**Tracked vineyard robot: product brief**

**Who and why**
- Growers on narrow terraces can't find drivers, and tractors roll over there. They want a tracked robot that learns a path once and repeats it with a rear implement.
- We are a start-up. Five growers get the first machines next spring, and their own mechanics will service them.

**Work**
- Carry a 200 kg implement, its centre up to 300 mm behind the lower hitch points, on 40% slopes
- Drive at 6 km/h and turn on the spot at row ends
- Move the lower hitch points from 220 mm or less to 550 mm or more above ground
- Work 4 h at 9 kW average shaft power, then be ready again within 15 min
- Mean ground pressure with implement: 35 kPa at most

**Size and mass**
- Width 800 mm, length 2.3 m without implement, height 2.3 m at most
- 800 kg dry at most, for the growers' trailers

**Must fit**
- ISO 730 category 1N implements: 22 mm lower pins, 400 mm across the shoulders, 19 mm top pin, 360 mm mast height
- Two double-acting tool services, ISO 7241-A half-inch couplers
- Our satellite antenna (5/8-11 thread), with a clear view over 1.7 m vines

**Safety**
- Stop buttons within reach on both sides
- Slows near people and stops on touch at the front
- No single electrical fault may keep it driving

**Environment**
- Mud, dust, dry leaves, air to 40 °C

**Volume and cost**
- 20 a year
- Build cost €45,000 at most, with little money tied up in tooling

The designer's answer:

**What the slope and the tool ask for**

I estimate 665 kg dry. A piece-by-piece sum may come nearer 714 kg, so with 45 kg of fluids and the tool I size everything for 960 kg. A 40% slope is 21.8°. Climbing it takes 960 × 9.81 × 0.371 = 3.5 kN, and rolling drag at a tenth of the weight adds 0.9 kN. That is 4.4 kN, or 7.3 kW at 6 km/h.

The tool is the harder problem. Its centre hangs far behind the tracks, and every millimetre of lift length makes that worse.

Energy comes first. Four hours at 9 kW is 36 kWh. At 150 Wh/kg a battery weighs 240 kg; in place of an 84 kg engine it takes the robot to about 820 kg, over the limit, and it won't recharge in 15 minutes. I take a bought 18.5 kW diesel. The climb needs about 10 kW of it after hydraulic losses, which leaves some for tools.

**Fitting it between the rows**

The hull is a welded box 310 wide between the tracks. The belts are 180 wide with 15 of air to the hull, so they span 700, and the roller bolts make it 703. The flat run is 900 long, which gives 960 × 9.81 / (2 × 900 × 180) = 29 kPa.

Engine and radiator stand over the front, pumps behind them, and a fuel and an oil tank over the tracks beside the pumps. Each tank holds nearly 16 litres. At 0.28 kg/kWh four hours burn 12.

The lower lift pivots sit above the track motors, 25 ahead of the sprocket axes. Even so, the tool's centre lies 803 behind those axes: 161 kg m. Seven 15.9 mm plates in the nose, 56 kg at 1,002 ahead, give back 56 kg m. I accept that dead mass because plate is cheap.

**Tracks**

One pump with proportional valves for both tracks would be cheaper, but the easier track would take the oil and a descent would need separate braking valves. I use a tandem of two 11 cm³ variable pumps, one closed circuit per track. Each feeds a 250 cm³ orbital wheel motor with the sprocket straight on its hub. Final-drive gearboxes would cost more and add nothing I need. The sprocket's pitch radius is 12 × 72 / 2π = 137.5 mm, so the climb asks 300 N m of each motor against 480 rated and 680 peak. Turning on the spot at a friction of 0.6 takes about 2.9 kN a track; rated torque gives 3.5 kN. Tapered bearings in the motor carry the belt's pull, and a spring-applied brake is to hold the robot when the oil fails. On 40% that takes 240 N m a motor, which its maker must confirm.

In reverse both runs at the idler are tight: 2 × 3.5 = 7 kN. The two nested recoil springs are therefore caged at 8.1 kN, so they give way to stones and not to driving at rated torque. They stop at 10.3 kN, above twice the peak pull of 4.9 kN. A grease ram behind them tensions the belt.

Eight rollers sit in pairs on rocking bogies, so a stone is shared. They are turned from C45. The idler is cast in ductile iron: from solid bar it would start at 30 kg. A loose sand pattern suits 40 a year, and the casting wants a solid hub under its feeder. Sprockets are laser-cut from 15.9 mm wear plate.

**Lifting without tipping the tool**

Simple swinging arms would carry the tool's full overhang: 1,962 N × 0.828 m = 1,620 N m, and the tool would tilt through 66°. With a parallel linkage, 400 long and 460 high, the ram only raises the weight: 1,962 × 0.4 = 785 N m. The overhang becomes push and pull in the links, 1,962 × 0.428 / 0.46 = 1.8 kN with the links level.

One 50/30 ram hangs from the tower and lifts by pulling, so the load can't buckle it. At its shortest lever, 119 mm, 140 bar on the rod side gives 2,090 N m. The hooks travel from 185 to 610. The links turn on 20 mm chromed pins in greased bronze bushes. At the 200 bar relief the ram pulls 25 kN. The tower's lugs are centred 24 mm outside the ram's eye, so the upper pin sees 12.6 × 24 = 302 N m, or 385 MPa in bending, if the eye bears at its ends, but about 630 MPa if it bears evenly. I make the pins of hardened shaft steel for that. The upper one needs a fatigue sum with its grease holes, a thicker pin if that fails, and a load test. The top link is a threaded rod with four nuts, 400 ± 50.

**Seeing and stopping**

Two 120 × 40 box posts carry the antenna about 1,975 up, over the vines. A single mast would stand in the middle of the pump bay. Two posts stand clear of it at the sides, its cover lifts off behind them, and most cables run inside. The posts lean forward over the engine, so a bonnet hinged at its rear couldn't reach upright and would hang over the mechanic. Mine tips 45° over the nose.

Radar sensors look forward and back, and slow the robot to 1 km/h near an obstacle. The bumper slides 75 on two arms. At 1 km/h, 0.15 s of reaction takes 42 mm, and the spring brakes, which close without the controller's ramp, take another 13 at 0.3 g. Sliding arms jam if the far one steers: with bushes 183 apart and a push 308 away, friction of 0.3 locks them. So the bushes float in slots, shifted 1 inward at the front and 1 outward at the rear, and the nearer arm steers. At 82 mm it locks only above 1.1, and at the swept tip, 216 mm out, above 0.42.

A bought safety relay reads all stops in pairs and has two outputs. Losing one centres the pumps; losing the other closes the brakes and cuts the fuel. My own control board switches the plus side of each coil, so a core that chafes on steel turns its coil off.

**Making twenty, and keeping them running**

At this cost and volume I allow no press tools. Hull, brackets and panels are laser-cut and folded, beams and posts are sawn box section, and welding joins them. A change after the first five machines is then a new cutting file. Most plate that the tracks and lift load is S355; the folded saddles, belly and deck are S235, and most panels DC01. The lift's pin holes and bush seats are reamed in line after welding. Engine, pumps, motors, valves, belts, sensors and relay are bought.

Hoses from the pumps to the frame are bent, so the engine can move on its rubber mounts. Tanks and hoses go in while the pump bay is open from above; tower, lift, shelf and electrics follow, then belts, arch, cover and bonnet. Four belly hatches reach the engine's drain plug, the charge filter, the valve hoses and the motor ports. A sheet baffle round the radiator keeps hot air from returning to the fan. The silencer has a spark arrester and the stack a guard.

**Check against the brief**

- 200 kg on 40%: drive and lift torque met by calculation, with 300 of 480 N m a motor and 785 of 2,090 at the lift. Tipping is to be tested. I estimate that it goes over backward at 30 to 36°, against 21.8°. Sideways, its centre of mass must lie below 350 / 0.4 = 875 with the tool raised; that height is still to be worked out. Reversing there with the tool is missed: I still have to work out the speeds at which a hard stop can't tip it.
- 6 km/h: to be tested. 116 rpm × 864 mm a turn needs 29 of each pump's 33 l/min, so leakage may take no more than 12%. Turning on the spot: enough torque by calculation, to be tested on soil.
- Hitch travel: met, 185 to 610 against 220 and 550.
- Four hours: to be tested, as the margin is thin. Nose-up on 40% the feed port leaves 3.3 litres behind, and the other 12.5 last just over 4 h. Refilling is a matter of minutes.
- Ground pressure: met as a mean, 29 of 35 kPa; it peaks under the rollers.
- Size: met, 703 × 2,026 × about 2,050 against 800 × 2,300 × 2,300.
- Mass: 665 kg estimated, perhaps 714; to be weighed.
- Hitch, couplers and antenna: met. The hooks are 403 apart inside and 22.4 wide, for 22 mm pins; the top pin is 19, in a slot centred 360 higher, the four couplers are ISO 7241-A half-inch, and the antenna's thread is 5/8-11.
- View over the vines: met, with the antenna's underside at about 1,975 against 1,700.
- Stop buttons: met, one on each post, 1,300 up. Slowing, touch stop and single faults: to be tested. The bumper spans 659 and the tracks 703, so its ends must first grow 22 a side.
- Mud, dust, leaves and 40 °C: to be tested.
- Learning and repeating a path: not shown. The navigation computer is in the model; its software has to be tried in the rows.
- €45,000: not costed. Laser-cut weldments, direct wheel motors and bought units serve it. So does the small amount of tooling.

Weak spots: on 40% with the tool, about 0.17 g of acceleration would tip it backward, so the controller ramps at 0.1 g and reverses at 1 km/h at most above 20%. A safety stop isn't ramped, so hard stops in reverse are still to be tested. At the brakes' 0.3 g they go past that 0.17 g, so the reverse speed for each slope must be low enough that even locked tracks can't carry the robot over; I have to work it out from the weighed centre of mass, and steep rows will take longer. A longer tool must be lighter. The motor bay hangs only 80 above ground; it needs a trial over ruts, and a skid plate if it strikes. The rear sensors' fields meet 180 behind the hooks, which leaves a blind wedge before that. Someone hooking up a tool could be crushed there, and a third radar would always see the links and the tool. So the robot backs up to a tool only at a creep of 0.5 km/h, while the radio's button is held by someone who can see the hitch, and nobody may step in before pressing a stop button, which stops the lift too. Only that held button overrides the rear radars, which otherwise stop the robot short of the tool. It reaches the safety relay by two channels, so one stuck contact can't keep the override on.

The model that follows doesn't have the wider bumper or the new reverse speeds yet, and I won't release it to the growers without them.

design.py (build123d, millimetres) builds the pieces and their assembly, and ends with product, the parts list, where each made piece names the folder of its shop programs. Its other words: bodies: what moves as one, the first standing still; joins: how the copies of a body hold; joints: a tree, each at 0 in the pose drawn; stops: copies that meet at the end of a range; loops: pins that close a linkage; couples: gears, screws, belts and cables; followers: pushed along until they touch; springs: their two ends; cables: drawn only; order: each copy with the way it comes from, and how far; show: about six seconds of the product at work; carries: the load of its use; yearly: how many are made in a year; spec: the ratings, loads, sizes and flows of such a product; drives: what moves each axis; tools: tool points with their payload. Part 1 of 5:

FILE: design.py
"""Tracked vineyard robot: a diesel-hydrostatic tool carrier with a tipping bonnet, a sensor arch and a rear lift.

x runs across, y from the nose to the hitch, z up from the ground. Hull and body panels are drawn at their
stations in that frame, as in any vehicle drawing; all other pieces stand on their own origin.
"""

from functools import cache
from math import acos, asin, atan2, cos, degrees, dist, hypot, pi, radians, sin, sqrt, tan

from build123d import *


# ---------------------------------------------------------------- stock
FOIL, MESH, SKIN, PANEL = 0.61, 1.21, 1.52, 1.9
T3, T5, T8, T10, T13, T16 = 3.04, 4.76, 7.94, 9.53, 12.7, 15.88
THIN_R, T3_R, T5_R, T8_R = 2, 4, 6, 10  # inside bend radii
CLEAR = {3: 3.4, 4: 4.5, 5: 5.5, 6: 6.6, 8: 9, 10: 11, 12: 13, 16: 17, 20: 21}
PITCH = {3: 0.5, 4: 0.7, 5: 0.8, 6: 1, 8: 1.25, 10: 1.5, 12: 1.75, 16: 2}
BOX_WALL = 4
CLINCH_HOLE, NYLON_T = 8.7, 2  # self-clinching nut M6, nylon washer M10
BLIND_THREAD, BLIND_PILOT = 14, 20  # depths of small blind threads
SIDES = (-1, 1)
PX, PY, PZ, NX, NY, NZ = (1, 0, 0), (0, 1, 0), (0, 0, 1), (-1, 0, 0), (0, -1, 0), (0, 0, -1)

# ---------------------------------------------------------------- tracks: rubber track 180 x 72 x 37
TRACK_X, TRACK_W, LINK, LINKS, TEETH = 260, 180, 72, 37, 12
WHEEL_R, CARCASS, LUG_H, HORN_H = 126, 22, 17, 22
AXLE_Z = WHEEL_R + CARCASS + LUG_H
WHEELBASE = (LINKS - TEETH) * LINK // 2
IDLER_Y = 510
SPROCKET_Y = IDLER_Y + WHEELBASE
TOOTH_R, HUB_PILOT, HUB_PCD = 151, 70, 100
MOTOR_PILOT, MOTOR_BOLTS, MOTOR_FLANGE = 125, 60, 16  # wheel motor: 125 pilot, four M12 on 170
BEARING_BORE, BEARING_D, BEARING_W, SEAL_W = 25, 52, 15, 7  # 6205 with a DIN 3760 seal
ROLLER_R, ROLLER_WAIST, ROLLER_SEAT, ROLLER_HALF = 50, 26, 52, 75
IDLER_SEAT, IDLER_HALF, IDLER_HUB, IDLER_RIM, IDLER_WEB = 15, 38, 40, 10, 5  # half widths, hub radius
WHEEL_BORE, AXLE_D, SPACER_OUT, AXLE_SHORT = 36, 31, 30, 0.3  # the axle ends short, so that its bolts clamp spacers and inner rings
AXLE_GRIP, SEAT_GRIP, BUSH_GRIP = 0.01, 0.02, 0.04  # interference of k5, N7 and s6
AXLE_SPIGOT, FORK_SLOT = 20, 20.3  # the idler axle's ends lie in the roots of the fork's slots, which take the belt's pull
ROLLER_Z = CARCASS + LUG_H + ROLLER_R
BOGIE_Y, BOGIE_HALF, BOGIE_ROCK = (850, 1130), 80, 10
BOGIE_HEEL, BOGIE_LAND = 62, 12  # at each end of the rock, a sloping land on the plate's heel lies flat under the saddle
PIN_D, BUSH_D, BUSH_L, BUSH_RIM, BUSH_RIM_D, END_PLAY = 20, 25, 15, 2, 32, 0.5  # flanged bush ISO 4379
PIN_UNDER, PIN_HEAD, PIN_TAIL = 0.03, 12, 2  # chromed bar f7 in H7 holes, and how far its ends stand out
KEEPER_SLOT, KEEPER_DEPTH, KEEPER_AT = 5.6, 4, 24  # a plate in a slot keeps each pin from turning and walking
NIPPLE_WELL, NIPPLE_SUNK, NIPPLE_THREAD, GREASE_WAY, GREASE_HOLE = 12, 5, 8, 5, 3
BEAM, BEAM_WALL, BEAM_Z, BEAM_Y = 80, 3, 171, (733, 1233)
BEAM_TOP, ROLLER_FLANK = BEAM_Z + BEAM / 2, BEAM / 2 + 3
BLOCK = 40
BOGIE_Z = BEAM_Z - BEAM / 2 - BLOCK / 2
BOGIE_IN = ROLLER_HALF + 1
BLOCK_HALF = BOGIE_IN - END_PLAY - BUSH_RIM
SADDLE_HALF, SADDLE_TOP, SADDLE_BOLT_Z = 230, 284, 241
SADDLE_Y = sum(BOGIE_Y) / 2
SADDLE_BOLTS, GUSSETS_AT = (-205, -123, -41, 41, 123, 205), (-164, 0, 164)
LET_BACK, RECOIL_TRAVEL = 38, 22  # let back, the belt lifts off; at full recoil it is still too tight to jump a tooth
SLIDER, SLIDER_L, NIPPLE_Y, NIPPLE_HOLE = 70, 300, 1203, 25
# The two tubes have 2 a side between them, more than their tolerances. Four shoes on the slider's corners take up all but 0.5: their gauge, 0.46 to 2.66, is
# chosen to the bore of the welded beam, and its seam bead runs in the lane between them.
SHOE_T, SHOE_LANE, SHOE_L = SKIN, 26, 250
FORK_IN = IDLER_HALF + 1
FORK_Y = BEAM_Y[0] - LET_BACK - RECOIL_TRAVEL
# Two nested springs of opposite hand are caged at 8.1 kN, over twice the track's rated pull, and reach their stop at 10.3 kN, over twice its peak.
RECOIL_D, RECOIL_WIRE, RECOIL_L, RECOIL_FREE, RECOIL_COILS = 60, 12, 400, 480, 25
INNER_D, INNER_WIRE, INNER_FREE, INNER_COILS = 33, 6.5, 420, 40
SEAT_D, SEAT_BORE, SEAT_L, SEAT_FLOOR, SEAT_FLANGE, TIE_D = 34.5, 27, 60, 8, 10, 18
INNER_L = RECOIL_L - SEAT_L
TIE_L = INNER_L + SEAT_FLOOR

# ---------------------------------------------------------------- hull
HULL_X, DECK_X, DECK_Z, DECK_Y = 155, 285, 425, (80, 1250, 1340)
HULL_IN, HULL_TOP = HULL_X - T10, DECK_Z - T5
FRONT_WALL, REAR_WALL, BELLY_Z = 150, 1335, 120
MOTOR_BAY_Y, MOTOR_BAY_Z, NUT_PLATE = (SPROCKET_Y - 95, SPROCKET_Y + 84), (86, 248), 146
OIL_PLUG_Y, CHARGE_FILTER_AT = 575, (34, 812)  # in the sump's floor; under the front pump
HATCHES = ((OIL_PLUG_Y + 25, BELLY_Z), (CHARGE_FILTER_AT[1], BELLY_Z), (1185, BELLY_Z), (1388, MOTOR_BAY_Z[0]))  # under those two, the valve block's hoses and the motors' ports
WEIGHT, WEIGHT_Y, WEIGHTS, WEIGHT_BOLTS = (250, 260), 408, 7, (70, 0)  # 56 kg of front weights balance the implement
HATCH, HATCH_LAP, HATCH_SCREWS, BILGE_Y = (190, 110), 25, (108, 40), 1468
BAY_X, BAY_Y = 135, (215, 1085)
HINGE_Y, HINGE_Z, BONNET_OPEN = 104, 393, 45
STOP_BAR, STOP_BAR_D = (-42, -10), 20  # from the hinge
HULL_NOSE = HINGE_Y + STOP_BAR[0] * cos(radians(BONNET_OPEN)) - STOP_BAR[1] * sin(radians(BONNET_OPEN)) + STOP_BAR_D / 2
STAY_X, STAY_AT, STAY_EYE, STAY_BACK, STAY_NOSE, STAY_HEEL = -258, (160, 357), 13, 30, 29, 14  # the hook that holds the bonnet open
BULKHEAD_Y, BULKHEAD_Z = 770, (690, 1045)
STANCHION_IN = HULL_X - T13
BULKHEAD_REAR = BULKHEAD_Y + T8
LATCH_Z, ISOLATOR_AT, BUFFER_X, BUFFER_Y = 1008, (85, 992), 105, 738
LOOM_HOLE, ARCH_HOLE = (-88, 995), (809, 974)  # in the bulkhead, and in each stanchion for the arch's cables
FILTER_X, FILTER_Z, FILTER_EAR, FILTER_BOLT = (-75, 50), 950, 8.1, 20  # fuel and oil
FILTER_PORT_X, FILTER_PORT = (19, 32), (-78, -36)  # from each filter's bolts; the oil filter's elbows turn past each other

# ---------------------------------------------------------------- bumper
BUMPER_Y, BUMPER_Z, BUMPER_D, BUMPER_WALL = -50, 313, 54, 2
BUMPER_FLAT, BUMPER_R, BUMPER_SWEEP, BUMPER_END = 195, 81, 60, 82
PUSH_X, PUSH_D, PUSH_WALL, PUSH_L = 113, 38, 3, 400
BUMPER_TRAVEL = 75  # back to the bonnet's chin; from the 1 km/h that the nose sensors allow near an obstacle, it stops in 55
GUIDE_Y, GUIDE_D, GUIDE_RIM, GUIDE_RIM_D = 330, 46, 4, 54
# No bush is pressed in: they float in slots, to follow the spacing and twist of the welded arms. The front slots lie a little inward and the rear
# ones outward, so that the arm nearer to a push steers the bumper, and a push on either end does not jam it.
GUIDE_SEAT, GUIDE_FLOAT, GUIDE_TWIST, GUIDE_SHIFT = GUIDE_D + 0.4, 1.5, 0.5, 1
CUP_Y = FRONT_WALL + T5 + GUIDE_RIM
CUP_D, CUP_BASE, CUP_L = 58, 22, GUIDE_Y - GUIDE_RIM - BUMPER_TRAVEL - CUP_Y
CUP_PIN, CUP_RAMP = 10, (2, 3.5)  # the ramp presses the switch
PUSH_SPRING_D, PUSH_SPRING_WIRE, PUSH_SPRING_FREE, PUSH_SPRING_COILS = 48, 3.5, 180, 13  # the pair gives way at 95 N and is home at 295 N
PUSH_SPRING_L = GUIDE_Y - GUIDE_RIM - CUP_Y - CUP_BASE
SWITCH_Y, SWITCH_Z, SWITCH_L, SWITCH_GAP = CUP_Y + CUP_L + 3, 245, 56, 4
PLUNGER_D, PLUNGER_LIFT, PLUNGER_TRAVEL = 8, 2.2, 3  # it opens 4 into the bumper's travel and stays open

# ---------------------------------------------------------------- bonnet: side view of the skin, as (y, z)
LIP, CHIN, KNEE, CREASE, CROWN, TAIL = (26, 399), (1, 424), (8, 600), (105, 865), (431, 1038), (760, 1073)
CHIN_R, CROWN_R = 70, 450
CREASE_R = THIN_R + MESH
CHEEK_AT, CHEEK_LEAN, CHEEK_TOE, SHOULDER_ANGLE = (284, 0, 480), 4.5, 1, 23
SHOULDER = ((288, 958), (750, 811))  # the crease of each cheek
CHEEK_FOOT = (60, 370)
TAIL_PLAN = ((300, 140), (252, 286), (222, 400), (140, 640), (139, TAIL[0] + 1))
NOSE_WINDOW = ((236, 467, 18), (223, 600), (192, 730, 400), (147, 856), (147, 875))  # (x, z)
TOP_WINDOW = ((147, -2), (147, 8), (106, 112, 300), (48, 210, 70))  # (x, up the slope from the crease)
VENT_HALF, VENT_Y = 78, (534, 601, 714)
TRIM_PLAN, TRIM_START = ((144, 120), (VENT_HALF, VENT_Y[1])), 26
SIDE_WINDOW = ((400, 825), (500, 480), (660, 480), (640, 775))
SIDE_STUDS = ((440, 655), (575, 470), (659, 630), (530, 808))
GRILLE_STUDS = ((229, 620), (208, 700), (169, 822))  # (x, z)
MESH_HOLE, MESH_PITCH, MESH_LAP = 5.5, 8.5, 18
STUD_HOLE = 8  # clears the flange of a weld stud
SENSOR_AT, SENSOR_D, SENSOR_THREAD = (212, 822), 62, 36
HOLDER_X, HOLDER_DIP, HOLDER_HOLE = 150, 20, 5
TAIL_SCREWS = (66, 739)  # the two heads at the tail hold the latch keeper
HANDLE_AT, HANDLE_SPAN, HANDLE_SLANT = (241, 684), 112, 4

# ---------------------------------------------------------------- arch
POST_X, POST_W, POST_D, POST_WALL, POST_LEAN, POST_FOOT = 175, 40, 120, 4, 14, 45
POST_PIVOT = (780, 1090)
POST_LOCK, POST_PEGS, STANCHION_TOP, STANCHION_HALF = 82, ((30, 188), (30, 156)), 328, 56  # across and along the post
PIVOT_SLEEVE, LOCK_SLEEVE, SLEEVE_WALL = 24, 20, 3.5  # tubes that keep the bolts from crushing the post
LOCK_WASHER = (13, 37, 3)  # ISO 7093
STOP_BOX_AT, STOP_BOX_SCREWS, LEAD_AT, LEAD_HOLE = 240, ((0, -54), (0, 54)), 30, 14
MODEM_AT, STRAPS_AT = 212, (142, 232)
CAN_X, CAN_D, CAN_WALL, CAN_AT, CAN_L, CAN_EARS = 107, 72, 1.5, 346, 280, (30, 235)
CAN_SCREW, LID_SPIGOT, LID_POCKET = 8, 16, 50
HEAD_AT, HEAD_TILT = (0, 250, 1900), 3
HEAD_PLAN = ((65, 0), (165, 210), (198, 270), (198, 430))
HEAD_SKIRT, HEAD_FLOOR = (73, 128), 68  # depths under the roof
HEAD_SCREWS = ((0, 18), (-110, 400), (110, 400))
BEACON_Y, ANTENNA_Y, MARKER_AT, ROOF_HOLE = 92, 358, (372, -20), (-30, 412)
AERIALS, AERIAL_PLATE = ((148, ANTENNA_Y), (-5, 180)), 42  # stub and whip stand on bright steel plates
ROOF_CLIPS = ((-134, 320), (-94, 320), (130, 328))
MOUNT_D, MOUNT_RIM = 90, 9
ANTENNA_D, ANTENNA_THREAD, MOUNT_H = 140, (15.875, 2.309), 58  # 5/8-11 UNC survey thread

# ---------------------------------------------------------------- tanks
TANK_X, TANK_W, TANK_Y, TANK_L, TANK_H = 211.5, 105, 756, 444, 400
TANK_FLAT, TANK_TAIL, TANK_EAR = 174, 260, 28
FUEL_PORTS = ((150, 45), (204, 170))  # feed and return
SUCTION_PORTS, PROBE_PORT = ((119, 60), (404, 100)), (404, 165)  # to gear pump and charge pump; for the temperature sensor
WEIR_Y, WEIR_H, WEIR_NOTCH = 70, 230, 12  # the returning oil rises over it, and leaves its dirt and air behind
RETURN_Z, SIGHT_Z = 60, 320  # in the oil tank's front
DRAIN_Y, DRAIN_HOLE = 284, 44  # in each floor, through the deck
DRAIN_X, DRAIN_WAY = 105, 26  # a hose leads on through the hull's side to a valve in the belly, between the tracks
BOSS_H, BOSS_THREAD, BOSS_SPIGOT, BOSS_RIM = 20, 16, 6, 12  # spigot and rim are so much wider than the thread
M22, M27, M36, STRAINER_HEAD = (22, 1.5), (27, 2), (36, 2), 6  # ISO 9974 ports
ELBOWS = {M22: (14, 24, 20, 32), M27: (19, 30, 22, 36)}  # bore, body, rise and reach
NECK_AT, NECK_D, NECK_WALL, NECK_L, NECK_LEAN, NECK_THREAD = (20, 114), 54, 4, 165, 16, (52, 2, 16)

# ---------------------------------------------------------------- power pack
CRANK_Y, CRANK_Z, BELL_D, BELL_PCD, BELL_BORE = 715, 540, 270, 250, 234
FLYWHEEL_PILOT, FLYWHEEL_PCD, FLYWHEEL_FACE, COUPLING_T = 215.9, 200, -30, 8  # SAE J620 size 6 1/2
MOUNT_X, MOUNT_Y, MOUNT_L, FOOT_T = 190, (415, 670), 30, 10
SAE_B, SAE_B_BOLTS, SAE_B_SHAFT, SAE_A, SAE_A_BOLTS = 101.6, 146, 41.2, 82.55, 106.4  # SAE J744 two-bolt flanges
PLATE_T, REGISTER_L, REGISTER_PLAY, PILOT_PLAY = 24, 4, 0.05, 0.03
PUMP_Y, PUMP_L, PUMP_HALF, GEAR_HALF = CRANK_Y + PLATE_T, 258, 55, 42
CHARGE_INLET, GEAR_PORTS = (91, -10), 48  # from each pump's flange
RADIATOR_Y, RADIATOR_BOLTS = 152, ((198, -16), (198, 16))
VALVE_Y, VALVE_HALF, VALVE_BOLTS = 1140, 66, ((82, -22), (82, 22))
VALVE_PORTS, VALVE_WINDOW = (18, 50), (124, 54)  # pressure, return and tool ports in its ends; the brake ports face down through the deck
COOLER_X, COOLER_Z, COOLER_HOLE = 238, (490, 540, 590), 30  # the hoses of outlet, case drain and return line
BAFFLE_LINE = ((RADIATOR_Y + 28, DECK_Z), (RADIATOR_Y + 28, 835), (310, 905), (310, 959))  # from the radiator's back to the bonnet's skin, behind the grille's tip
BAFFLE_GAP, BAFFLE_SCREWS, BAFFLE_LEAD = 12, ((160, 452), (160, 803)), (-248, 450)
SHROUD_HALF, SHROUD_Z, SHROUD_R = 170, (52, 390), 60
STRIP_W, STRIP_T, STRIP_PRESS = 20, 6, 0.5  # the sponge strip that closes the gap to the bonnet

STACK_X, STACK_Y, PIPE_Z, OUTLET_Z = 186, 950, 900, 1260
TAILPIPE_D, TAILPIPE_WALL, TAILPIPE_R, TAILPIPE_Y, TAILPIPE_END = 32, 1.5, 64, 685, 64
SILENCER_Y, BELLOWS_L, BELLOWS_CUFF = 480, 140, 25
DUCT_Y, DUCT_HALF, DUCT_FLOOR = (600, 990), 50, 204  # stainless shields, with air all round the pipe
DUCT_ROOF, DUCT_ROOF_Y, DUCT_WALL_Y = 225, (780, 915), 822
BRACKET_Y, BRACKET, BRACKET_SCREWS = 770, 90, ((-20, 32), (20, -32))
GUARD, GUARD_Z, GUARD_L, GUARD_HOLE, GUARD_PITCH, GUARD_EARS = 58, 956, 240, 16, 24, (8, 229)

# ---------------------------------------------------------------- equipment bay
SHELF_X, SHELF_Z, SHELF_REAR = 138, 700, 1233
SHELF_FRONT_BOLTS, SHELF_FOOT_BOLTS = (60, 722), (60, 1208)
COVER_Z, COVER_FOOT, COVER_SCREWS, COVER_TAIL_SCREWS = 930, 640, (125, 948), (116, 660)
COVER_X, COVER_SIDE, COVER_HOLE = 152, 245, (85, 818)
SHELF_SLOT, SHELF_ROWS = (112, 26), (801, 812)  # one row of cables rises to the safety relay, the other to the fuse box
COVER_FRONT, COVER_TOP_SCREWS, PLATE_X = 846, (115, 859), 138
LOOM_D, COVER_HOLE_D, SMALL_HOLE = 36, 44, 20
BATTERY_Y, BATTERY_D, BATTERY_LEDGE, LEDGE_NOTCH, CLAMP_BOLT = 1092, 175, 10, 3, 100  # EN 50342 L2 case with notched B13 ledges
BOX_Y, BOX_SIZE, BOX_EARS, BOX_POSTS = 893, (190, 130, 62), (70, 74), (78, 48)
BOARD_SIZE, BOARD_T, BOARD_Z = (168, 108), 1.6, 12
POWER_PEG, POWER_PEG_D = (-56.4, -8.7), 1.8  # the peg that keys the power header
UNIT_X, UNIT_Z, COMPUTER_D, FUSES_D = 90, 850, 36, 44  # computer at the left, safety relay in the middle, fuse box at the right

# ---------------------------------------------------------------- tower and lift
TOWER_X, TOWER_Y, TOWER_POST, TOWER_TOP = 75, 1330, 50, 1190
TOWER_IN, TOWER_FRONT, TOWER_REAR = TOWER_X - TOWER_POST / 2, TOWER_Y - TOWER_POST / 2, TOWER_Y + TOWER_POST / 2
TOWER_Z, TOWER_FOOT_Y = DECK_Z + T16, (1190, 1360)
TOWER_BOLTS = ((124, 1211), (124, 1309))
TOWER_HOLES, TOWER_SCREWS, RECEIVER_SCREWS = (1115, 1050, 965), (1150, 1020), (862, 938)
TOWER_GUSSET = (66, 360)  # they take the ram's and top link's pull off the posts' feet
TOWER_DRAIN, WELD_NUT_H = 8, 8  # the posts are open sockets, with a drain at the foot
ROOF_AT, ROOF_SLOPE = (1250, 1168), 10
SHIELD_PLAN, SHIELD_FOOT, HOOD_FOOT = ((30, 1250), (60, 1275), (60, TOWER_FRONT)), 640, 1000
BACK_FOOT = 1140  # over the raised mast, with the top link at its shortest
WING_PLAN = ((-TOWER_IN, 1312), (-TOWER_IN, 1490), (-135, 1540))
BACK_PLAN = ((-135, 1540), (-105, 1590), (-30, 1590), (TOWER_IN, 1480), (TOWER_IN, 1312))
LIFT_Y, LIFT_Z, ARM_L, LINK_H, LIFT_RANGE = 1385, 340, 400, 460, (-20, 46)  # the hooks rise from 185 to 610
RAM_ARM, BRACE_ARM, BRACE, RAM_EYE, LIFT_PLAY = 145, 230, 50, 42, 1
YOKE_L, YOKE_H, ROD_D, ROD_AT, ROD_L = 146, 36, 20, 72, 280  # four nuts on the rod set the top link to 400 +-50, and the implement's pitch to +-6 degrees
# A bracket on each post holds two tool couplers, outside the top link and above the raised arms, and a sensor that looks back and to that side.
COUPLER_X, COUPLER_Y, COUPLER_Z, COUPLER_PITCH = 150, 1342, 730, 60
SPLAY, SPLAY_X, SPLAY_L, SPLAY_AT = 35, 182, 80, 44  # the two sensors' fields meet just behind the hooks
ARM_IN = HULL_IN - LIFT_PLAY - BUSH_RIM - T16
TOP_IN = TOWER_IN - LIFT_PLAY - BUSH_RIM - T16
RAM_L = hypot(RAM_ARM, LINK_H)
BAR_AT, BAR, HOOK_AT = 65, 60, (128, -18)  # from the lower hitch pivot
HOOK_SPAN, HOOK_D, MAST_H, TOP_PIN_D = 403, 22.4, 360, 19  # ISO 730 category 1N: the hooks lie outside its 400 +-1.5 shoulders
TOP_PIN_HOLE, MAST_FLOAT, TOP_PIN_L = 19.5, 3, 125  # a slot takes up the implement's tolerance
LUG_TOP = KEEPER_AT + 14


# ================================================================ drawing aids
def side(x):
    """The plane at x, drawn on as (y, z); it extrudes toward +x."""
    return Plane.YZ.offset(x)


def front(y):
    """The plane at y, drawn on as (x, z); it extrudes toward -y."""
    return Plane.XZ.offset(-y)


def level(z):
    return Plane.XY.offset(z)


def aim(at, way):
    """The place that puts a piece's origin at a point, with its z along a direction."""
    return Plane(origin=at, z_dir=way).location


def both(points):
    """Points and their mirror images."""
    return [(s * p[0], *p[1:]) for s in SIDES for p in points]


def symmetric(half):
    """An outline from its right half."""
    return [*half, *((-p[0], *p[1:]) for p in reversed(half))]


def circle_of(count, pcd, start=0):
    return [(pcd / 2 * cos(a), pcd / 2 * sin(a)) for a in (radians(start + 360 * k / count) for k in range(count))]


def outline(points):
    """A face from corners (u, v), or (u, v, radius) where they are rounded."""
    corners, stations = [Vector(*p[:2]) for p in points], []
    for k, p in enumerate(points):
        here = corners[k]
        if len(p) < 3 or not p[2]:
            stations.append([here])
            continue
        back, on = (corners[k - 1] - here).normalized(), (corners[(k + 1) % len(points)] - here).normalized()
        half = acos(back.dot(on)) / 2
        stations.append([here + back * (p[2] / tan(half)), here + (back + on).normalized() * (p[2] / sin(half) - p[2]), here + on * (p[2] / tan(half))])
    edges = []
    for a, b in zip(stations, stations[1:] + stations[:1]):
        edges += [Edge.make_three_point_arc(*a)] if len(a) == 3 else []
        edges += [Edge.make_line(a[-1], b[0])] if (a[-1] - b[0]).length > 1e-6 else []
    face = Face(Wire(edges))
    return face if face.normal_at().Z > 0 else -face


def shifted(points, gap):
    """An open line moved sideways, to the left of its direction."""
    ways = [(Vector(*b[:2]) - Vector(*a[:2])).normalized() for a, b in zip(points, points[1:])]
    lefts = [Vector(-w.Y, w.X) for w in ways]
    pairs = zip(points, lefts[:1] + lefts, lefts + lefts[-1:])
    return [tuple(Vector(*p[:2]) + (m + n) * (gap / (1 + m.dot(n))))[:2] for p, m, n in pairs]


def grown(points, gap):
    """A closed anticlockwise outline moved outward."""
    return shifted([points[-1], *points, points[0]], -gap)[1:-1]


def folded(points, t, r):
    """The section of a folded sheet: one face follows the points, the metal lies to their left (to their right if t < 0)."""
    near, far = [points[0][:2]], shifted(points, t)
    for k in range(1, len(points) - 1):
        a, b, c = (Vector(*p[:2]) for p in points[k - 1:k + 2])
        inside = points[k][2] if len(points[k]) > 2 else r
        outer_is_near = (b - a).cross(c - b).Z * t > 0
        near.append((*points[k][:2], inside + abs(t) * outer_is_near))
        far[k] = (*far[k], inside + abs(t) * (not outer_is_near))
    return outline([*near, points[-1][:2], *reversed(far)])


def prism(plane, face, amount, mode=Mode.ADD, both_ways=False):
    extrude(plane * face, amount=amount, dir=plane.z_dir, both=both_ways, mode=mode)


def flange(plane, a, b, angle, t, r):
    """Adds a bend along the sheet's edge a to b (the sheet lies to its right); gives the plane of the flange, centred on that edge."""
    start, end = plane.from_local_coords(a), plane.from_local_coords(b)
    edge = Plane(origin=(start + end) / 2, x_dir=end - start, z_dir=plane.z_dir)
    hinge = Axis(edge.origin + edge.z_dir * (t + r if angle > 0 else -r), edge.x_dir * (1 if angle > 0 else -1))
    cut_edge = Face(Wire.make_polygon([start, end, end + edge.z_dir * t, start + edge.z_dir * t]))
    add(Solid.revolve(cut_edge, abs(angle), hinge))
    turned_by = Location(hinge.position) * Location((0, 0, 0), tuple(hinge.direction), abs(angle)) * Location(-hinge.position)
    return Plane(turned_by * edge.location)


def holes(points, d):
    with Locations(*points):
        Circle(d / 2, mode=Mode.SUBTRACT)


def pin_holes(at=(0, 0), toward=(0, 1)):
    """The reamed hole of a pivot pin, and the thread for its keeper's screw."""
    holes([at], PIN_D)
    holes([(at[0] + KEEPER_AT * toward[0], at[1] + KEEPER_AT * toward[1])], 8)


def drill(plane, points, d, depth):
    """Holes that start on a plane and run along its normal."""
    add([Solid.make_cylinder(d / 2, depth, plane.shift_origin(plane.from_local_coords(p))) for p in points], mode=Mode.SUBTRACT)


def block(x, y, z, r=0, along=Axis.Z, mode=Mode.ADD):
    """A box between two values on each axis, its edges along one axis rounded."""
    box = Solid.make_box(*(abs(b - a) for a, b in (x, y, z)), Plane(origin=(min(x), min(y), min(z))))
    add(box.fillet(r, box.edges().filter_by(along)) if r else box, mode=mode)


def peg(at, way, d, length, mode=Mode.ADD):
    add(Solid.make_cylinder(d / 2, length, Plane(origin=at, z_dir=way)), mode=mode)


def bore(at, way, d, length):
    peg(at, way, d, length, Mode.SUBTRACT)


def hexagon(at, way, across, length, mode=Mode.ADD):
    prism(Plane(origin=at, z_dir=way), outline(circle_of(6, across / cos(pi / 6))), length, mode)


def turned(profile, mode=Mode.ADD):
    """A body of revolution about z from (radius, z) corners."""
    revolve(Plane.XZ * outline(profile), Axis.Z, mode=mode)


def about_middle(half):
    """A turned profile from its upper half."""
    return [*half, *((p[0], -p[1], *p[2:]) for p in reversed(half))]


def box_tube(w, h, wall):
    with BuildSketch(mode=Mode.PRIVATE) as section:
        RectangleRounded(w, h, 2 * wall)
        RectangleRounded(w - 2 * wall, h - 2 * wall, wall, mode=Mode.SUBTRACT)
    return section.sketch


def thread(d, at, way, length, male=False, pitch=None):
    return {"male": male, "d": d, "pitch": pitch or PITCH[d], "from": list(at), "to": [a + w * length for a, w in zip(at, way)]}


def threaded(threads):
    """Adds the studs and sinks the tapped holes of a bought unit."""
    for t in threads:
        run = Vector(t["to"]) - Vector(t["from"])
        peg(t["from"], run, t["d"], run.length, Mode.ADD if t["male"] else Mode.SUBTRACT)


def perforated(plane, edge, field, margin=1.5, keep=()):
    """A flat of perforated sheet: a staggered pattern fills the convex, anticlockwise field."""
    rise, limit = MESH_PITCH * sqrt(3) / 2, MESH_HOLE / 2 + margin
    (u0, u1), (v0, v1) = ((min(c), max(c)) for c in zip(*field))
    spots = [((i + j % 2 / 2) * MESH_PITCH, v0 + limit + 0.1 + j * rise)
             for j in range(int((v1 - v0) / rise)) for i in range(int(u0 / MESH_PITCH) - 1, int(u1 / MESH_PITCH) + 1)]
    borders = list(zip(field, field[1:] + field[:1]))
    spots = [p for p in spots if all((b[0] - a[0]) * (p[1] - a[1]) - (b[1] - a[1]) * (p[0] - a[0]) >= limit * dist(a, b) for a, b in borders)]
    rings = [Wire.make_circle(d / 2, Plane(origin=p)) for p, d in [*((p, MESH_HOLE) for p in spots), *((p, STUD_HOLE) for p in keep)]]
    return Solid.extrude(plane * Face(outline(edge).outer_wire(), rings), plane.z_dir * MESH)


def slope(a, b):
    return degrees(atan2(b[1] - a[1], b[0] - a[0]))


def skin_plane(a, b, depth=0):
    """The flat of the bonnet's skin from a to b, drawn on as (x, up the slope); its normal points out."""
    return Plane(origin=(0, *a), x_dir=PX, z_dir=(0, a[1] - b[1], b[0] - a[0])).offset(-depth)


def up_slope(a, b, z):
    return dist(a, b) * (z - a[1]) / (b[1] - a[1])


def on_nose(x, z, depth=0):
    """The place on the nose at x and z, with z pointing out."""
    a, b = (KNEE, CREASE) if z > KNEE[1] else (CHIN, KNEE)
    return skin_plane(a, b, depth).location * Pos(x, up_slope(a, b, z))


def seen_from_side(plane, points):
    """Points given as (y, z), in the coordinates of a plane that faces sideways."""
    o, n = plane.origin, plane.z_dir
    spots = [Vector(o.X - (n.Y * (p[0] - o.Y) + n.Z * (p[1] - o.Z)) / n.X, p[0], p[1]) for p in points]
    return [(*tuple(plane.to_local_coords(s))[:2], *p[2:]) for s, p in zip(spots, points)]


CHEEK_OUT = Plane(Pos(CHEEK_AT) * Rot(0, 0, -CHEEK_TOE) * Rot(0, -CHEEK_LEAN, 0) * Plane.YZ.location)
CHEEK_IN = CHEEK_OUT.offset(-SKIN)
SKIN_LINE = [LIP, (*CHIN, CHIN_R), KNEE, CREASE, (*CROWN, CROWN_R), TAIL]
POST = Pos(0, *POST_PIVOT) * Rot(POST_LEAN, 0, 0)
HEAD = Pos(HEAD_AT) * Rot(HEAD_TILT, 0, 0)
TOWER_ROOF = Plane(Pos(0, *ROOF_AT) * Rot(ROOF_SLOPE, 0, 0))
BUFFER_SEAT = skin_plane(CROWN, TAIL, SKIN + 20)


def on_post(y, s):
    """(y, z) of a point given across and along the post."""
    return tuple((POST * Pos(0, y, s)).position)[1:]


def post_length():
    """From the pivot to the floor of the head, along the post's axis."""
    floor, axis = Plane(HEAD * Pos(0, 0, -HEAD_FLOOR)), Plane(POST)
    return (floor.origin - axis.origin).dot(floor.z_dir) / axis.z_dir.dot(floor.z_dir)


POST_TOP_Y = (HEAD.inverse() * POST * Pos(0, 0, post_length())).position.Y
HINGE_OUT = CHEEK_OUT.from_local_coords(seen_from_side(CHEEK_OUT, [(HINGE_Y, HINGE_Z)])[0]).X


# ================================================================ bonnet
def vent_outline(more=0):
    half, (near, widest, far) = VENT_HALF + more, ((y - CROWN[0]) / cos(radians(slope(CROWN, TAIL))) for y in VENT_Y)
    return Face(Wire([Edge.make_three_point_arc((-half, widest), (0, near - more), (half, widest)),
                      Edge.make_three_point_arc((half, widest), (half * 0.78, widest + (far + more - widest) * 0.66), (0, far + more)),
                      Edge.make_three_point_arc((0, far + more), (-half * 0.78, widest + (far + more - widest) * 0.66), (-half, widest))]))


def handle_place(s):
    return on_nose(s * HANDLE_AT[0], HANDLE_AT[1]) * Rot(0, 0, s * HANDLE_SLANT)


def tail_place(x):
    return skin_plane(CROWN, TAIL).location * Pos(x, (TAIL_SCREWS[1] - CROWN[0]) / cos(radians(slope(CROWN, TAIL))))


def skin_panel(line):
    """A folded strip of the bonnet, trimmed to its plan and its cheeks, with the grille's window."""
    with BuildPart(mode=Mode.PRIVATE) as panel:
        prism(side(0), folded(line, -SKIN, CREASE_R), 300, both_ways=True)
        prism(level(380), outline(symmetric([(300, -10), *TAIL_PLAN])), 720, Mode.INTERSECT)
        split(bisect_by=CHEEK_OUT, keep=Keep.BOTTOM)
        split(bisect_by=Plane(origin=(-CHEEK_AT[0], *CHEEK_AT[1:]), z_dir=(-CHEEK_OUT.z_dir.X, CHEEK_OUT.z_dir.Y, CHEEK_OUT.z_dir.Z)), keep=Keep.BOTTOM)
        prism(front(CREASE[0] + 4), outline(symmetric(NOSE_WINDOW)), 120, Mode.SUBTRACT)
    return panel.part


def short_of_knee(toward):
    """Chin and skin meet corner to corner at the knee; the seam is welded and ground flush."""
    return tuple(Vector(KNEE) + (Vector(toward) - Vector(KNEE)).normalized() * 0.25)[:2]


def holder_place(s):
    """On the chin's curve, with z pointing out."""
    back, on = ((Vector(p) - Vector(CHIN)).normalized() for p in (LIP, KNEE))
    y, z, _ = Vector(CHIN) + (back + on).normalized() * (CHIN_R / sin(acos(back.dot(on)) / 2))
    return Pos(s * HOLDER_X, y, z) * Rot(90 + HOLDER_DIP, 0, 0) * Pos(0, 0, CHIN_R)


def make_chin_panel(drilled=True):
    with BuildPart() as chin:
        add(skin_panel([*SKIN_LINE[:2], short_of_knee(CHIN)]))
        for s in SIDES if drilled else ():
            drill(Plane(holder_place(s)).offset(-3), [(0, 0)], HOLDER_HOLE, 6)
    return chin.part


def make_bonnet_skin():
    with BuildPart() as skin:
        add(skin_panel([short_of_knee(CREASE), *SKIN_LINE[3:]]))
        prism(skin_plane(CREASE, CROWN), outline(symmetric(TOP_WINDOW)), 6, Mode.SUBTRACT, both_ways=True)
        prism(skin_plane(CROWN, TAIL), vent_outline(), 6, Mode.SUBTRACT, both_ways=True)
        drill(Plane(tail_place(0)).offset(-3), both([(TAIL_SCREWS[0], 0)]), CLEAR[6], 6)
        for s in SIDES:
            drill(Plane(on_nose(s * SENSOR_AT[0], SENSOR_AT[1], 3)), [(0, 0)], SENSOR_THREAD + 0.5, 6)
            drill(Plane(handle_place(s)).offset(-3), [(0, e * HANDLE_SPAN / 2) for e in SIDES], CLEAR[6], 6)
    return skin.part


def make_right_cheek():
    under = shifted(SKIN_LINE, -SKIN - 0.16)
    edge = [under[0], (*under[1], CHIN_R), under[2], (*under[3], 4), (SHOULDER[0][0], under[3][1] + (SHOULDER[0][0] - under[3][0]) * tan(radians(slope(CREASE, CROWN)))),
            SHOULDER[1], (SHOULDER[1][0], CHEEK_FOOT[1], 20), (*CHEEK_FOOT, 20)]
    corners = seen_from_side(CHEEK_IN, edge)
    with BuildPart() as cheek:
        with BuildSketch(CHEEK_IN):
            add(outline(corners))
            add(outline([(*p, 14) for p in seen_from_side(CHEEK_IN, SIDE_WINDOW)]), mode=Mode.SUBTRACT)
            holes(seen_from_side(CHEEK_IN, [(HINGE_Y, HINGE_Z)]), 24.6)
        extrude(amount=SKIN)
        start, end = Vector(corners[4]), Vector(corners[5])
        start += (end - start).normalized() * 4
        shoulder = flange(CHEEK_IN, start, end, -SHOULDER_ANGLE, SKIN, THIN_R)
        half = (end - start).length / 2
        prism(shoulder, outline([(-half, 0), (half, 0), *seen_from_side(shoulder, [(700, 985, 20), (404, 1015), (345, 988)])]), SKIN)
    return cheek.part


def make_left_cheek():
    with BuildPart() as cheek:
        add(mirror(make_right_cheek(), Plane.YZ, mode=Mode.PRIVATE))
    return cheek.part


def make_grille():
    knee, crease = slope(CHIN, KNEE) - slope(KNEE, CREASE), slope(KNEE, CREASE) - slope(CREASE, CROWN)
    at_knee, at_crease = ((CREASE_R + SKIN) * tan(radians(a) / 2) for a in (knee, crease))
    nose, top = skin_plane(KNEE, CREASE, SKIN + MESH), dist(KNEE, CREASE) - at_crease
    (foot_x, foot_z, _), (knee_x, _), (mid_x, mid_z, _), (top_x, _) = NOSE_WINDOW[:4]
    mid, drop = up_slope(KNEE, CREASE, mid_z), dist(CHIN, KNEE) - up_slope(CHIN, KNEE, foot_z) - at_knee
    with BuildPart() as bends:
        upper = flange(nose, (-top_x - MESH_LAP, top), (top_x + MESH_LAP, top), -crease, MESH, THIN_R)
        lower = flange(nose, (knee_x + MESH_LAP, at_knee), (-knee_x - MESH_LAP, at_knee), -knee, MESH, THIN_R)
    flats = [perforated(nose, symmetric([(knee_x + MESH_LAP, at_knee), (mid_x + MESH_LAP, mid, 400), (top_x + MESH_LAP, top)]),
                        symmetric([(knee_x, at_knee + 3), (mid_x, mid), (top_x, top - 3)]), keep=both([(x, up_slope(KNEE, CREASE, z)) for x, z in GRILLE_STUDS])),
             perforated(upper, symmetric([(top_x + MESH_LAP, 0), (124, 116, 300), (58, 220, 70)]), symmetric([(top_x, 3), (106, 110), (64, 184), (24, 209)])),
             perforated(lower, symmetric([(knee_x + MESH_LAP, 0), (foot_x + MESH_LAP, drop + 9, 8)]), symmetric([(knee_x, 3), (foot_x, drop)]))]
    with BuildPart() as grille:
        add(flats[0].fuse(*flats[1:], *bends.solids(), glue=True), clean=False)
    return grille.part


def side_window():
    """The cheek's window in the coordinates of its mesh."""
    return seen_from_side(CHEEK_IN, SIDE_WINDOW)


def make_side_mesh():
    with BuildPart() as mesh:
        add(perforated(Plane.XY, [(*p, 20) for p in grown(side_window(), MESH_LAP)], side_window(), keep=seen_from_side(CHEEK_IN, SIDE_STUDS)), clean=False)
    return mesh.part


def make_vent_mesh():
    near, widest, far = ((y - CROWN[0]) / cos(radians(slope(CROWN, TAIL))) for y in VENT_Y)
    field = symmetric([(22, near + 1), (60, near + 26), (VENT_HALF, widest), (66, widest + 66), (42, far - 18), (12, far - 1)])
    with BuildPart() as mesh:
        add(perforated(Plane.XY, [(*p, 20) for p in grown(field, 13)], field, margin=0), clean=False)
    return mesh.part


def make_crown_panel():
    with BuildPart() as panel:
        prism(side(0), folded([CREASE, (*CROWN, CROWN_R + SKIN), TAIL], FOIL, 0), 150, both_ways=True)
        prism(level(850), outline(symmetric(TRIM_PLAN)), 250, Mode.INTERSECT)
        split(bisect_by=Plane(skin_plane(CREASE, CROWN).location * Pos(0, TRIM_START) * Rot(-90, 0, 0)), keep=Keep.TOP)
        prism(skin_plane(CREASE, CROWN), outline(symmetric(TOP_WINDOW)), 6, Mode.SUBTRACT, both_ways=True)
        prism(skin_plane(CROWN, TAIL), vent_outline(-2), 6, Mode.SUBTRACT, both_ways=True)
    return panel.part


STOP_BAR_AT = (HINGE_Y + STOP_BAR[0], HINGE_Z + STOP_BAR[1])
STOP_BAR_HALF = int(CHEEK_IN.from_local_coords(seen_from_side(CHEEK_IN, [STOP_BAR_AT])[0]).X * 10) / 10 - 0.1


def make_stop_bar():
    with BuildPart() as bar:
        Cylinder(STOP_BAR_D / 2, 2 * STOP_BAR_HALF + STOP_BAR_D)
        for s in SIDES:
            split(bisect_by=Plane(origin=(0, 0, s * STOP_BAR_HALF), z_dir=(sin(radians(CHEEK_LEAN)), 0, s * cos(radians(CHEEK_LEAN)))), keep=Keep.BOTTOM)
    return bar.part


STAY_SPAN = Vector(HINGE_Y, HINGE_Z) + Vector(STOP_BAR).rotate(Axis.Z, BONNET_OPEN) - Vector(STAY_AT)
STAY_L = STAY_SPAN.length
STAY_CORNER = (STAY_L + STAY_NOSE - STAY_HEEL, STAY_BACK - STAY_HEEL)
STAY_STOWED = degrees(asin((HULL_TOP - STAY_AT[1] - STAY_HEEL) / hypot(*STAY_CORNER)) - atan2(*STAY_CORNER[::-1]))
STAY_SWING = degrees(atan2(STAY_SPAN.Y, STAY_SPAN.X)) - STAY_STOWED


def make_bonnet_stay():
    """It is stowed under the deck; swung down and forward, it hooks the stop bar of the open bonnet."""
    r, eye, tip = STOP_BAR_D / 2, STAY_EYE, STAY_L + STAY_NOSE
    with BuildPart() as stay:
        with BuildSketch(side(0)):
            add(outline([(-eye, -eye, eye - 1), (STAY_L - 30, -eye, 20), (STAY_L - r - 4, r, 5), (STAY_L + r + 1, r, 5), (STAY_L + r + 1, -eye, 4), (tip, -eye, 8),
                         (tip, STAY_BACK, STAY_HEEL), (35, STAY_BACK, 40), (-eye, eye, eye - 1)]))
            holes([(0, 0)], 10.5)
        extrude(amount=T8 / 2, both=True)
    return stay.part


def make_stay_lug():
    with BuildPart() as lug:
        with BuildSketch(side(0)):
            add(outline(symmetric([(STAY_EYE, -STAY_EYE, 12), (45, HULL_TOP - STAY_AT[1])])))
            holes([(0, 0)], 10.5)
        extrude(amount=T8)
    return lug.part


BOSS_L, SLEEVE_BORE, BOSS_NECK = 26, 10.5, HINGE_OUT + 1.5 - DECK_X - END_PLAY


def make_hinge_boss():
    neck = round(BOSS_NECK, 1)
    with BuildPart() as boss:
        turned([(8.6, 0), (11.5, 0), (12, 0.5), (12, neck), (18, neck), (18, BOSS_L - 1), (17, BOSS_L), (8.6, BOSS_L), (8.1, BOSS_L - 0.5), (8.1, 0.5)])
    return boss.part


def make_hinge_sleeve():
    neck = BOSS_L + 2 * END_PLAY
    with BuildPart() as sleeve:
        turned([(SLEEVE_BORE / 2, 0), (7.5, 0), (8, 0.5), (8, neck), (15, neck), (15, neck + 3), (14, neck + 4), (SLEEVE_BORE / 2, neck + 4)])
    return sleeve.part

def make_latch_keeper():
    rise = tan(radians(slope(CROWN, TAIL)))
    top = TAIL[1] - SKIN * hypot(1, rise)
    with BuildPart() as keeper:
        prism(side(0), folded([(TAIL[0] - 26, top - 26 * rise), (TAIL[0] - 2, top - 2 * rise), (TAIL[0] - 2, LATCH_Z + 22)], -T3, T3_R), 22, both_ways=True)
        with BuildSketch(Plane(tail_place(0)).offset(-SKIN)):
            RectangleRounded(2 * TAIL_SCREWS[0] + 24, 20, 5)
            holes(both([(TAIL_SCREWS[0], 0)]), CLEAR[6])
        extrude(amount=-T3)
    return keeper.part


def make_latch_cam():
    with BuildPart() as cam:
        with BuildSketch():
            add(outline(symmetric([(10, -10, 8), (10, 40, 8)])))
            Rectangle(8.2, 8.2, mode=Mode.SUBTRACT)
        extrude(amount=T3)
    return cam.part


# ================================================================ bumper
def bumper_path():
    sweep = radians(BUMPER_SWEEP)
    arc = [(BUMPER_FLAT + BUMPER_R * sin(a), BUMPER_R * (1 - cos(a))) for a in (0, sweep / 2, sweep)]
    return arc, (arc[2][0] + BUMPER_END * cos(sweep), arc[2][1] + BUMPER_END * sin(sweep))


def make_bumper_tube():
    arc, end = bumper_path()
    with BuildPart() as tube:
        with BuildLine() as path:
            Line((-arc[0][0], 0), arc[0])
            for s in SIDES:
                ThreePointArc(*((s * x, y) for x, y in arc))
                Line((s * arc[2][0], arc[2][1]), (s * end[0], end[1]))
        with BuildSketch(Plane(origin=end, z_dir=(cos(radians(BUMPER_SWEEP)), sin(radians(BUMPER_SWEEP)), 0))):
            Circle(BUMPER_D / 2)
            Circle(BUMPER_D / 2 - BUMPER_WALL, mode=Mode.SUBTRACT)
        sweep(path=path.wire())
    return tube.part


def make_bumper_cap():
    with BuildPart() as cap:
        with BuildSketch():
            Circle(BUMPER_D / 2 - 0.5)
        extrude(amount=PANEL)
    return cap.part


COPE_D, COPE_START = BUMPER_D + 0.2, 20  # the arm's cheeks end this far behind the bumper's axis


def make_bumper_arm():
    with BuildPart() as arm:
        with BuildSketch(front(PUSH_L)):
            Circle(PUSH_D / 2)
            Circle(PUSH_D / 2 - PUSH_WALL, mode=Mode.SUBTRACT)
        extrude(amount=PUSH_L - COPE_START)
        bore((-PUSH_D, 0, 0), PX, COPE_D, 2 * PUSH_D)
        bore((0, CUP_Y + CUP_BASE / 2 - BUMPER_Y, PUSH_D), NZ, CUP_PIN, 2 * PUSH_D)
    return arm.part


RING_AT, RING_GROOVE = GUIDE_RIM + T5 + 0.2, (43.5, 2)  # for a DIN 471 ring


def make_guide_bush():
    r, seat, (root, wide) = PUSH_D / 2 + 0.3, GUIDE_D / 2, RING_GROOVE
    with BuildPart() as bush:
        turned([(r + 0.5, 0), (GUIDE_RIM_D / 2, 0), (GUIDE_RIM_D / 2, GUIDE_RIM), (seat, GUIDE_RIM), (seat, 15), (seat - 1, 16), (r + 0.5, 16), (r, 15.5), (r, 0.5)])
        turned([(root / 2, RING_AT), (seat + 1, RING_AT), (seat + 1, RING_AT + wide), (root / 2, RING_AT + wide)], Mode.SUBTRACT)
    return bush.part


def make_spring_cup():
    r, room = PUSH_D / 2 + 0.1, PUSH_SPRING_D / 2 + 1.5
    with BuildPart() as cup:
        turned([(r + 0.5, 0), (CUP_D / 2 - 0.5, 0), (CUP_D / 2, 0.5), (CUP_D / 2, CUP_L - CUP_RAMP[1]), (CUP_D / 2 - CUP_RAMP[0], CUP_L), (room, CUP_L), (room, CUP_BASE), (r, CUP_BASE), (r, 0.5)])
        bore((0, CUP_D, CUP_BASE / 2), NY, CUP_PIN, 2 * CUP_D)
    return cup.part


def round_tube(d, wall, length):
    with BuildPart() as tube:
        with BuildSketch():
            Circle(d / 2)
            Circle(d / 2 - wall, mode=Mode.SUBTRACT)
        extrude(amount=length)
    return tube.part


def make_bumper_spring():
    return round_tube(PUSH_SPRING_D, PUSH_SPRING_WIRE, PUSH_SPRING_L)


# ================================================================ hull
MOTOR_BOLT_SPOTS = [(SPROCKET_Y + i * MOTOR_BOLTS, AXLE_Z + j * MOTOR_BOLTS) for i in SIDES for j in SIDES]
TANK_BOLT_SPOTS = [(x, y) for x in (-30, 30) for y in (-TANK_EAR / 2, TANK_L + TANK_EAR / 2)]
TANK_SPOTS = both([(TANK_X + x, TANK_Y + y) for x, y in TANK_BOLT_SPOTS])
HATCH_SPOTS = both([(HATCH_SCREWS[0], e * HATCH_SCREWS[1]) for e in SIDES])
RADIATOR_SPOTS = [(x, RADIATOR_Y + y) for x, y in both(RADIATOR_BOLTS)]
VALVE_SPOTS = [(x, VALVE_Y + y) for x, y in both(VALVE_BOLTS)]
MOUNT_SPOTS = both([(MOUNT_X, y) for y in MOUNT_Y])
FILTER_SPOTS = [(x + s * FILTER_BOLT, FILTER_Z) for x in FILTER_X for s in SIDES]
WEIGHT_SPOTS = [(x, WEIGHT_Y + y) for x, y in both([WEIGHT_BOLTS])]
DRAIN_AT = (TANK_Y + DRAIN_Y, DECK_Z - BOSS_H - ELBOWS[M22][2])
BOX_SPOTS = [(i * BOX_EARS[0], j * BOX_EARS[1]) for i in SIDES for j in SIDES]
BOARD_SPOTS = [(i * BOX_POSTS[0], j * BOX_POSTS[1]) for i in SIDES for j in SIDES]
UNIT_SPOTS = [(x, UNIT_Z + e * 52) for x in (-UNIT_X, 0, UNIT_X) for e in SIDES]
BRACKET_SPOTS = [(BRACKET_Y + y, PIPE_Z + z) for y, z in BRACKET_SCREWS]


def make_hull_side():
    (step, tail), (floor, roof) = MOTOR_BAY_Y, MOTOR_BAY_Z
    with BuildPart() as plate:
        with BuildSketch(side(0)):
            add(outline([(HULL_NOSE, HULL_TOP), (HULL_NOSE, 340, 10), (FRONT_WALL - 8, 250, 30), (266, BELLY_Z - 8, 30), (step - 50, BELLY_Z - 8, 30), (step - 6, floor - 6, 30), (tail + 8, floor - 6, 16),
                         (tail + 8, roof + 8, 16), (LIFT_Y + 36, 290, 30), (LIFT_Y + 36, LIFT_Z + 28, 36), (DECK_Y[2], HULL_TOP)]))
            holes([(SPROCKET_Y, AXLE_Z)], MOTOR_PILOT + 0.4)
            holes([*MOTOR_BOLT_SPOTS, *((SADDLE_Y + y, SADDLE_BOLT_Z) for y in SADDLE_BOLTS)], CLEAR[12])
            holes([DRAIN_AT], DRAIN_WAY)
            pin_holes((LIFT_Y, LIFT_Z))
        extrude(amount=T10)
    return plate.part


def make_nut_plate():
    with BuildPart() as plate:
        with BuildSketch(side(0)):
            RectangleRounded(NUT_PLATE, NUT_PLATE, 12)
            holes([(0, 0)], MOTOR_PILOT + 2)
            holes([(y - SPROCKET_Y, z - AXLE_Z) for y, z in MOTOR_BOLT_SPOTS], 12)
        extrude(amount=T13 / 2, both=True)
    return plate.part


def make_nut_bar():
    with BuildPart() as bar:
        with BuildSketch(side(0)):
            RectangleRounded(2 * SADDLE_HALF, 30, 6)
            holes([(y, 0) for y in SADDLE_BOLTS], 12)
        extrude(amount=T13 / 2, both=True)
    return bar.part


def guide_seats(y, outward, twist=0):
    """A slot for each bush, in a wall whose rear face is at y."""
    with BuildSketch(mode=Mode.PRIVATE) as seats:
        for s, play in zip(SIDES, (0, twist)):
            with Locations((s * (PUSH_X + outward), BUMPER_Z)):
                SlotOverall(GUIDE_SEAT + 2 * GUIDE_FLOAT, GUIDE_SEAT + 2 * play)
    prism(front(y), seats.sketch, T5, Mode.SUBTRACT)


def make_belly():
    (step, tail), (floor, roof) = MOTOR_BAY_Y, MOTOR_BAY_Z
    line = [(FRONT_WALL, HULL_TOP), (FRONT_WALL, 255), (270, BELLY_Z), (step - 45, BELLY_Z), (step, floor), (tail, floor), (tail, roof - T5)]
    with BuildPart() as belly:
        prism(side(0), folded(line, T5, T5_R), HULL_IN, both_ways=True)
        guide_seats(FRONT_WALL + T5, -GUIDE_SHIFT)
        drill(level(BELLY_Z), WEIGHT_SPOTS, CLEAR[16], T5)
        drill(level(BELLY_Z), both([(DRAIN_X, DRAIN_AT[0])]), 22.5, T5)
        for y, z in HATCHES:
            drill(level(z).shift_origin((0, y, z)), HATCH_SPOTS, CLINCH_HOLE, T5)
            block((-HATCH[0] / 2, HATCH[0] / 2), (y - HATCH[1] / 2, y + HATCH[1] / 2), (z, z + T5), 15, mode=Mode.SUBTRACT)
        drill(level(floor), [(0, BILGE_Y)], 20, T5)
    return belly.part


def make_belly_hatch():
    with BuildPart() as hatch:
        with BuildSketch(level(-T3)):
            RectangleRounded(HATCH[0] + 2 * HATCH_LAP, HATCH[1] + HATCH_LAP, 15)
            holes(HATCH_SPOTS, CLEAR[6])
        extrude(amount=T3)
    return hatch.part


def make_front_weight():
    with BuildPart() as weight:
        with BuildSketch():
            RectangleRounded(*WEIGHT, 20)
            holes(both([WEIGHT_BOLTS]), CLEAR[16])
        extrude(amount=T16)
    return weight.part


def make_rear_wall():
    with BuildPart() as wall:
        prism(side(0), folded([(REAR_WALL, HULL_TOP), (REAR_WALL, MOTOR_BAY_Z[1]), (MOTOR_BAY_Y[1], MOTOR_BAY_Z[1])], -T5, T5_R), HULL_IN, both_ways=True)
    return wall.part


def make_guide_plate():
    with BuildPart() as plate:
        prism(side(0), folded([(SWITCH_Y - 22, SWITCH_Z), (GUIDE_Y, SWITCH_Z), (GUIDE_Y, BUMPER_Z + 40)], -T5, T5_R), HULL_IN, both_ways=True)
        guide_seats(GUIDE_Y + T5, GUIDE_SHIFT, GUIDE_TWIST)
        drill(level(SWITCH_Z - T5), both([(PUSH_X, SWITCH_Y)]), 12, T5)
    return plate.part


def make_tower_pad():
    with BuildPart() as pad:
        with BuildSketch(level(HULL_TOP - T13)):
            add(outline(symmetric([(HULL_IN, TOWER_FOOT_Y[0]), (HULL_IN, REAR_WALL - T5)])))
            holes(both(TOWER_BOLTS), 12)
        extrude(amount=T13)
    return pad.part


def make_deck():
    edge, (nose, tail, end) = DECK_X - T5 - T5_R, DECK_Y
    half, root = (tail - nose) / 2, HULL_TOP - T5_R
    with BuildPart() as deck:
        with BuildSketch(level(HULL_TOP)):
            add(outline(symmetric([(edge, nose), (edge, tail), (HULL_X + 8, tail, 10), (HULL_X + 8, end, 6)])))
            add(outline(symmetric([(BAY_X, BAY_Y[0], 15), (BAY_X, BAY_Y[1], 15)])), mode=Mode.SUBTRACT)
            with Locations((0, VALVE_Y)):
                RectangleRounded(*VALVE_WINDOW, 10, mode=Mode.SUBTRACT)
            holes(both([(PUSH_X, CUP_Y + CUP_BASE / 2)]), 20)
            holes(both([(TANK_X, TANK_Y + DRAIN_Y)]), DRAIN_HOLE)
            holes(both(TOWER_BOLTS), CLEAR[12])
            holes(MOUNT_SPOTS, CLEAR[10])
            holes(RADIATOR_SPOTS + VALVE_SPOTS + TANK_SPOTS, CLEAR[8])
        extrude(amount=T5)
        for s in SIDES:
            ends = [(s * edge, tail), (s * edge, nose)][::s]
            skirt = flange(level(HULL_TOP), *ends, -90, T5, T5_R)
            stop = HULL_NOSE - nose  # the bonnet's stop bar lands on this tab, next to the cheek
            with BuildSketch(skirt):
                add(outline([(s * (half - y), *rest) for y, *rest in [(0, 0), (0, 36, 10), (stop, 48, 6), (stop, 68, 3), (stop + 26, 68, 10), (stop + 52, 46, 20), (2 * half, 46, 30), (2 * half, 0)]]))
                holes([(s * (half - HINGE_Y + nose), root - HINGE_Z)], 10.5)
            extrude(amount=T5)
    return deck.part


def make_stanchion():
    with BuildPart() as plate:
        with BuildSketch(side(0)):
            add(outline([(700, DECK_Z), (840, DECK_Z), (840, 1000, 200), (*on_post(STANCHION_HALF, 0), 100), (*on_post(STANCHION_HALF, STANCHION_TOP), 8),
                         (*on_post(-STANCHION_HALF, STANCHION_TOP), 8), (*on_post(-STANCHION_HALF, -30), 100), (700, 800, 200)]))
            holes([on_post(0, 0)], CLEAR[16])
            holes([on_post(0, POST_LOCK)], CLEAR[12])
            holes([*(on_post(*p) for p in POST_PEGS), *BRACKET_SPOTS], 8)
            holes([ARCH_HOLE], LOOM_D)
        extrude(amount=T13)
    return plate.part


def buffer_place(s):
    return BUFFER_SEAT.location * Pos(s * BUFFER_X, (BUFFER_Y - CROWN[0]) / cos(radians(slope(CROWN, TAIL))))


def make_bulkhead():
    seat = buffer_place(1).position
    rise = tan(radians(slope(CROWN, TAIL)))
    line = [(BULKHEAD_REAR, BULKHEAD_Z[0]), (BULKHEAD_REAR, seat.Z + (BULKHEAD_REAR - seat.Y) * rise), (seat.Y - 16, seat.Z - 16 * rise)]
    with BuildPart() as wall:
        prism(side(0), folded(line, T8, T8_R), STANCHION_IN, both_ways=True)
        block((-45, 45), (700, 800), (LATCH_Z + 22, 1100), 5, Axis.Y, Mode.SUBTRACT)
        face = front(BULKHEAD_REAR)
        drill(face, [(0, LATCH_Z), ISOLATOR_AT], 22.5, T8)
        drill(face, [LOOM_HOLE], LOOM_D, T8)
        drill(face, both([SHELF_FRONT_BOLTS]) + FILTER_SPOTS, 8, T8)
        drill(face, both([COVER_SCREWS]) + UNIT_SPOTS, 6, T8)
        for s in SIDES:
            drill(Plane(buffer_place(s)).offset(-T8), [(0, 0)], 6, T8)
    return wall.part


# ================================================================ running gear; wheels turn about their z
def bearing_seat(seat, half):
    """From the relief behind the outer ring to the mouth."""
    r = (BEARING_D - SEAT_GRIP) / 2
    return [(22.5, seat - 2), (22.5, seat), (r, seat), (r, half - 0.5), (r + 0.5, half)]


def make_roller():
    with BuildPart() as roller:
        turned(about_middle([(WHEEL_BORE / 2, ROLLER_SEAT - 2), *bearing_seat(ROLLER_SEAT, ROLLER_HALF), (ROLLER_R - 2, ROLLER_HALF), (ROLLER_R, ROLLER_HALF - 2), (ROLLER_R, ROLLER_FLANK), (ROLLER_WAIST, ROLLER_FLANK)]))
    return roller.part


IDLER_WEB_LINE = [(IDLER_HUB - 1, IDLER_HALF), (IDLER_HUB + 1, IDLER_WEB + 2, 6), (WHEEL_R - 17, IDLER_WEB, 4), (WHEEL_R - 14, IDLER_RIM)]


def make_idler():
    with BuildPart() as idler:
        turned(about_middle([(WHEEL_BORE / 2, IDLER_SEAT - 2), *bearing_seat(IDLER_SEAT, IDLER_HALF), *IDLER_WEB_LINE, (WHEEL_R - 2, IDLER_RIM), (WHEEL_R, IDLER_RIM - 2)]))
    return idler.part


TAP_DEPTH, PILOT_DEPTH = 20, 27  # M12 in the ends of axles and tie rods
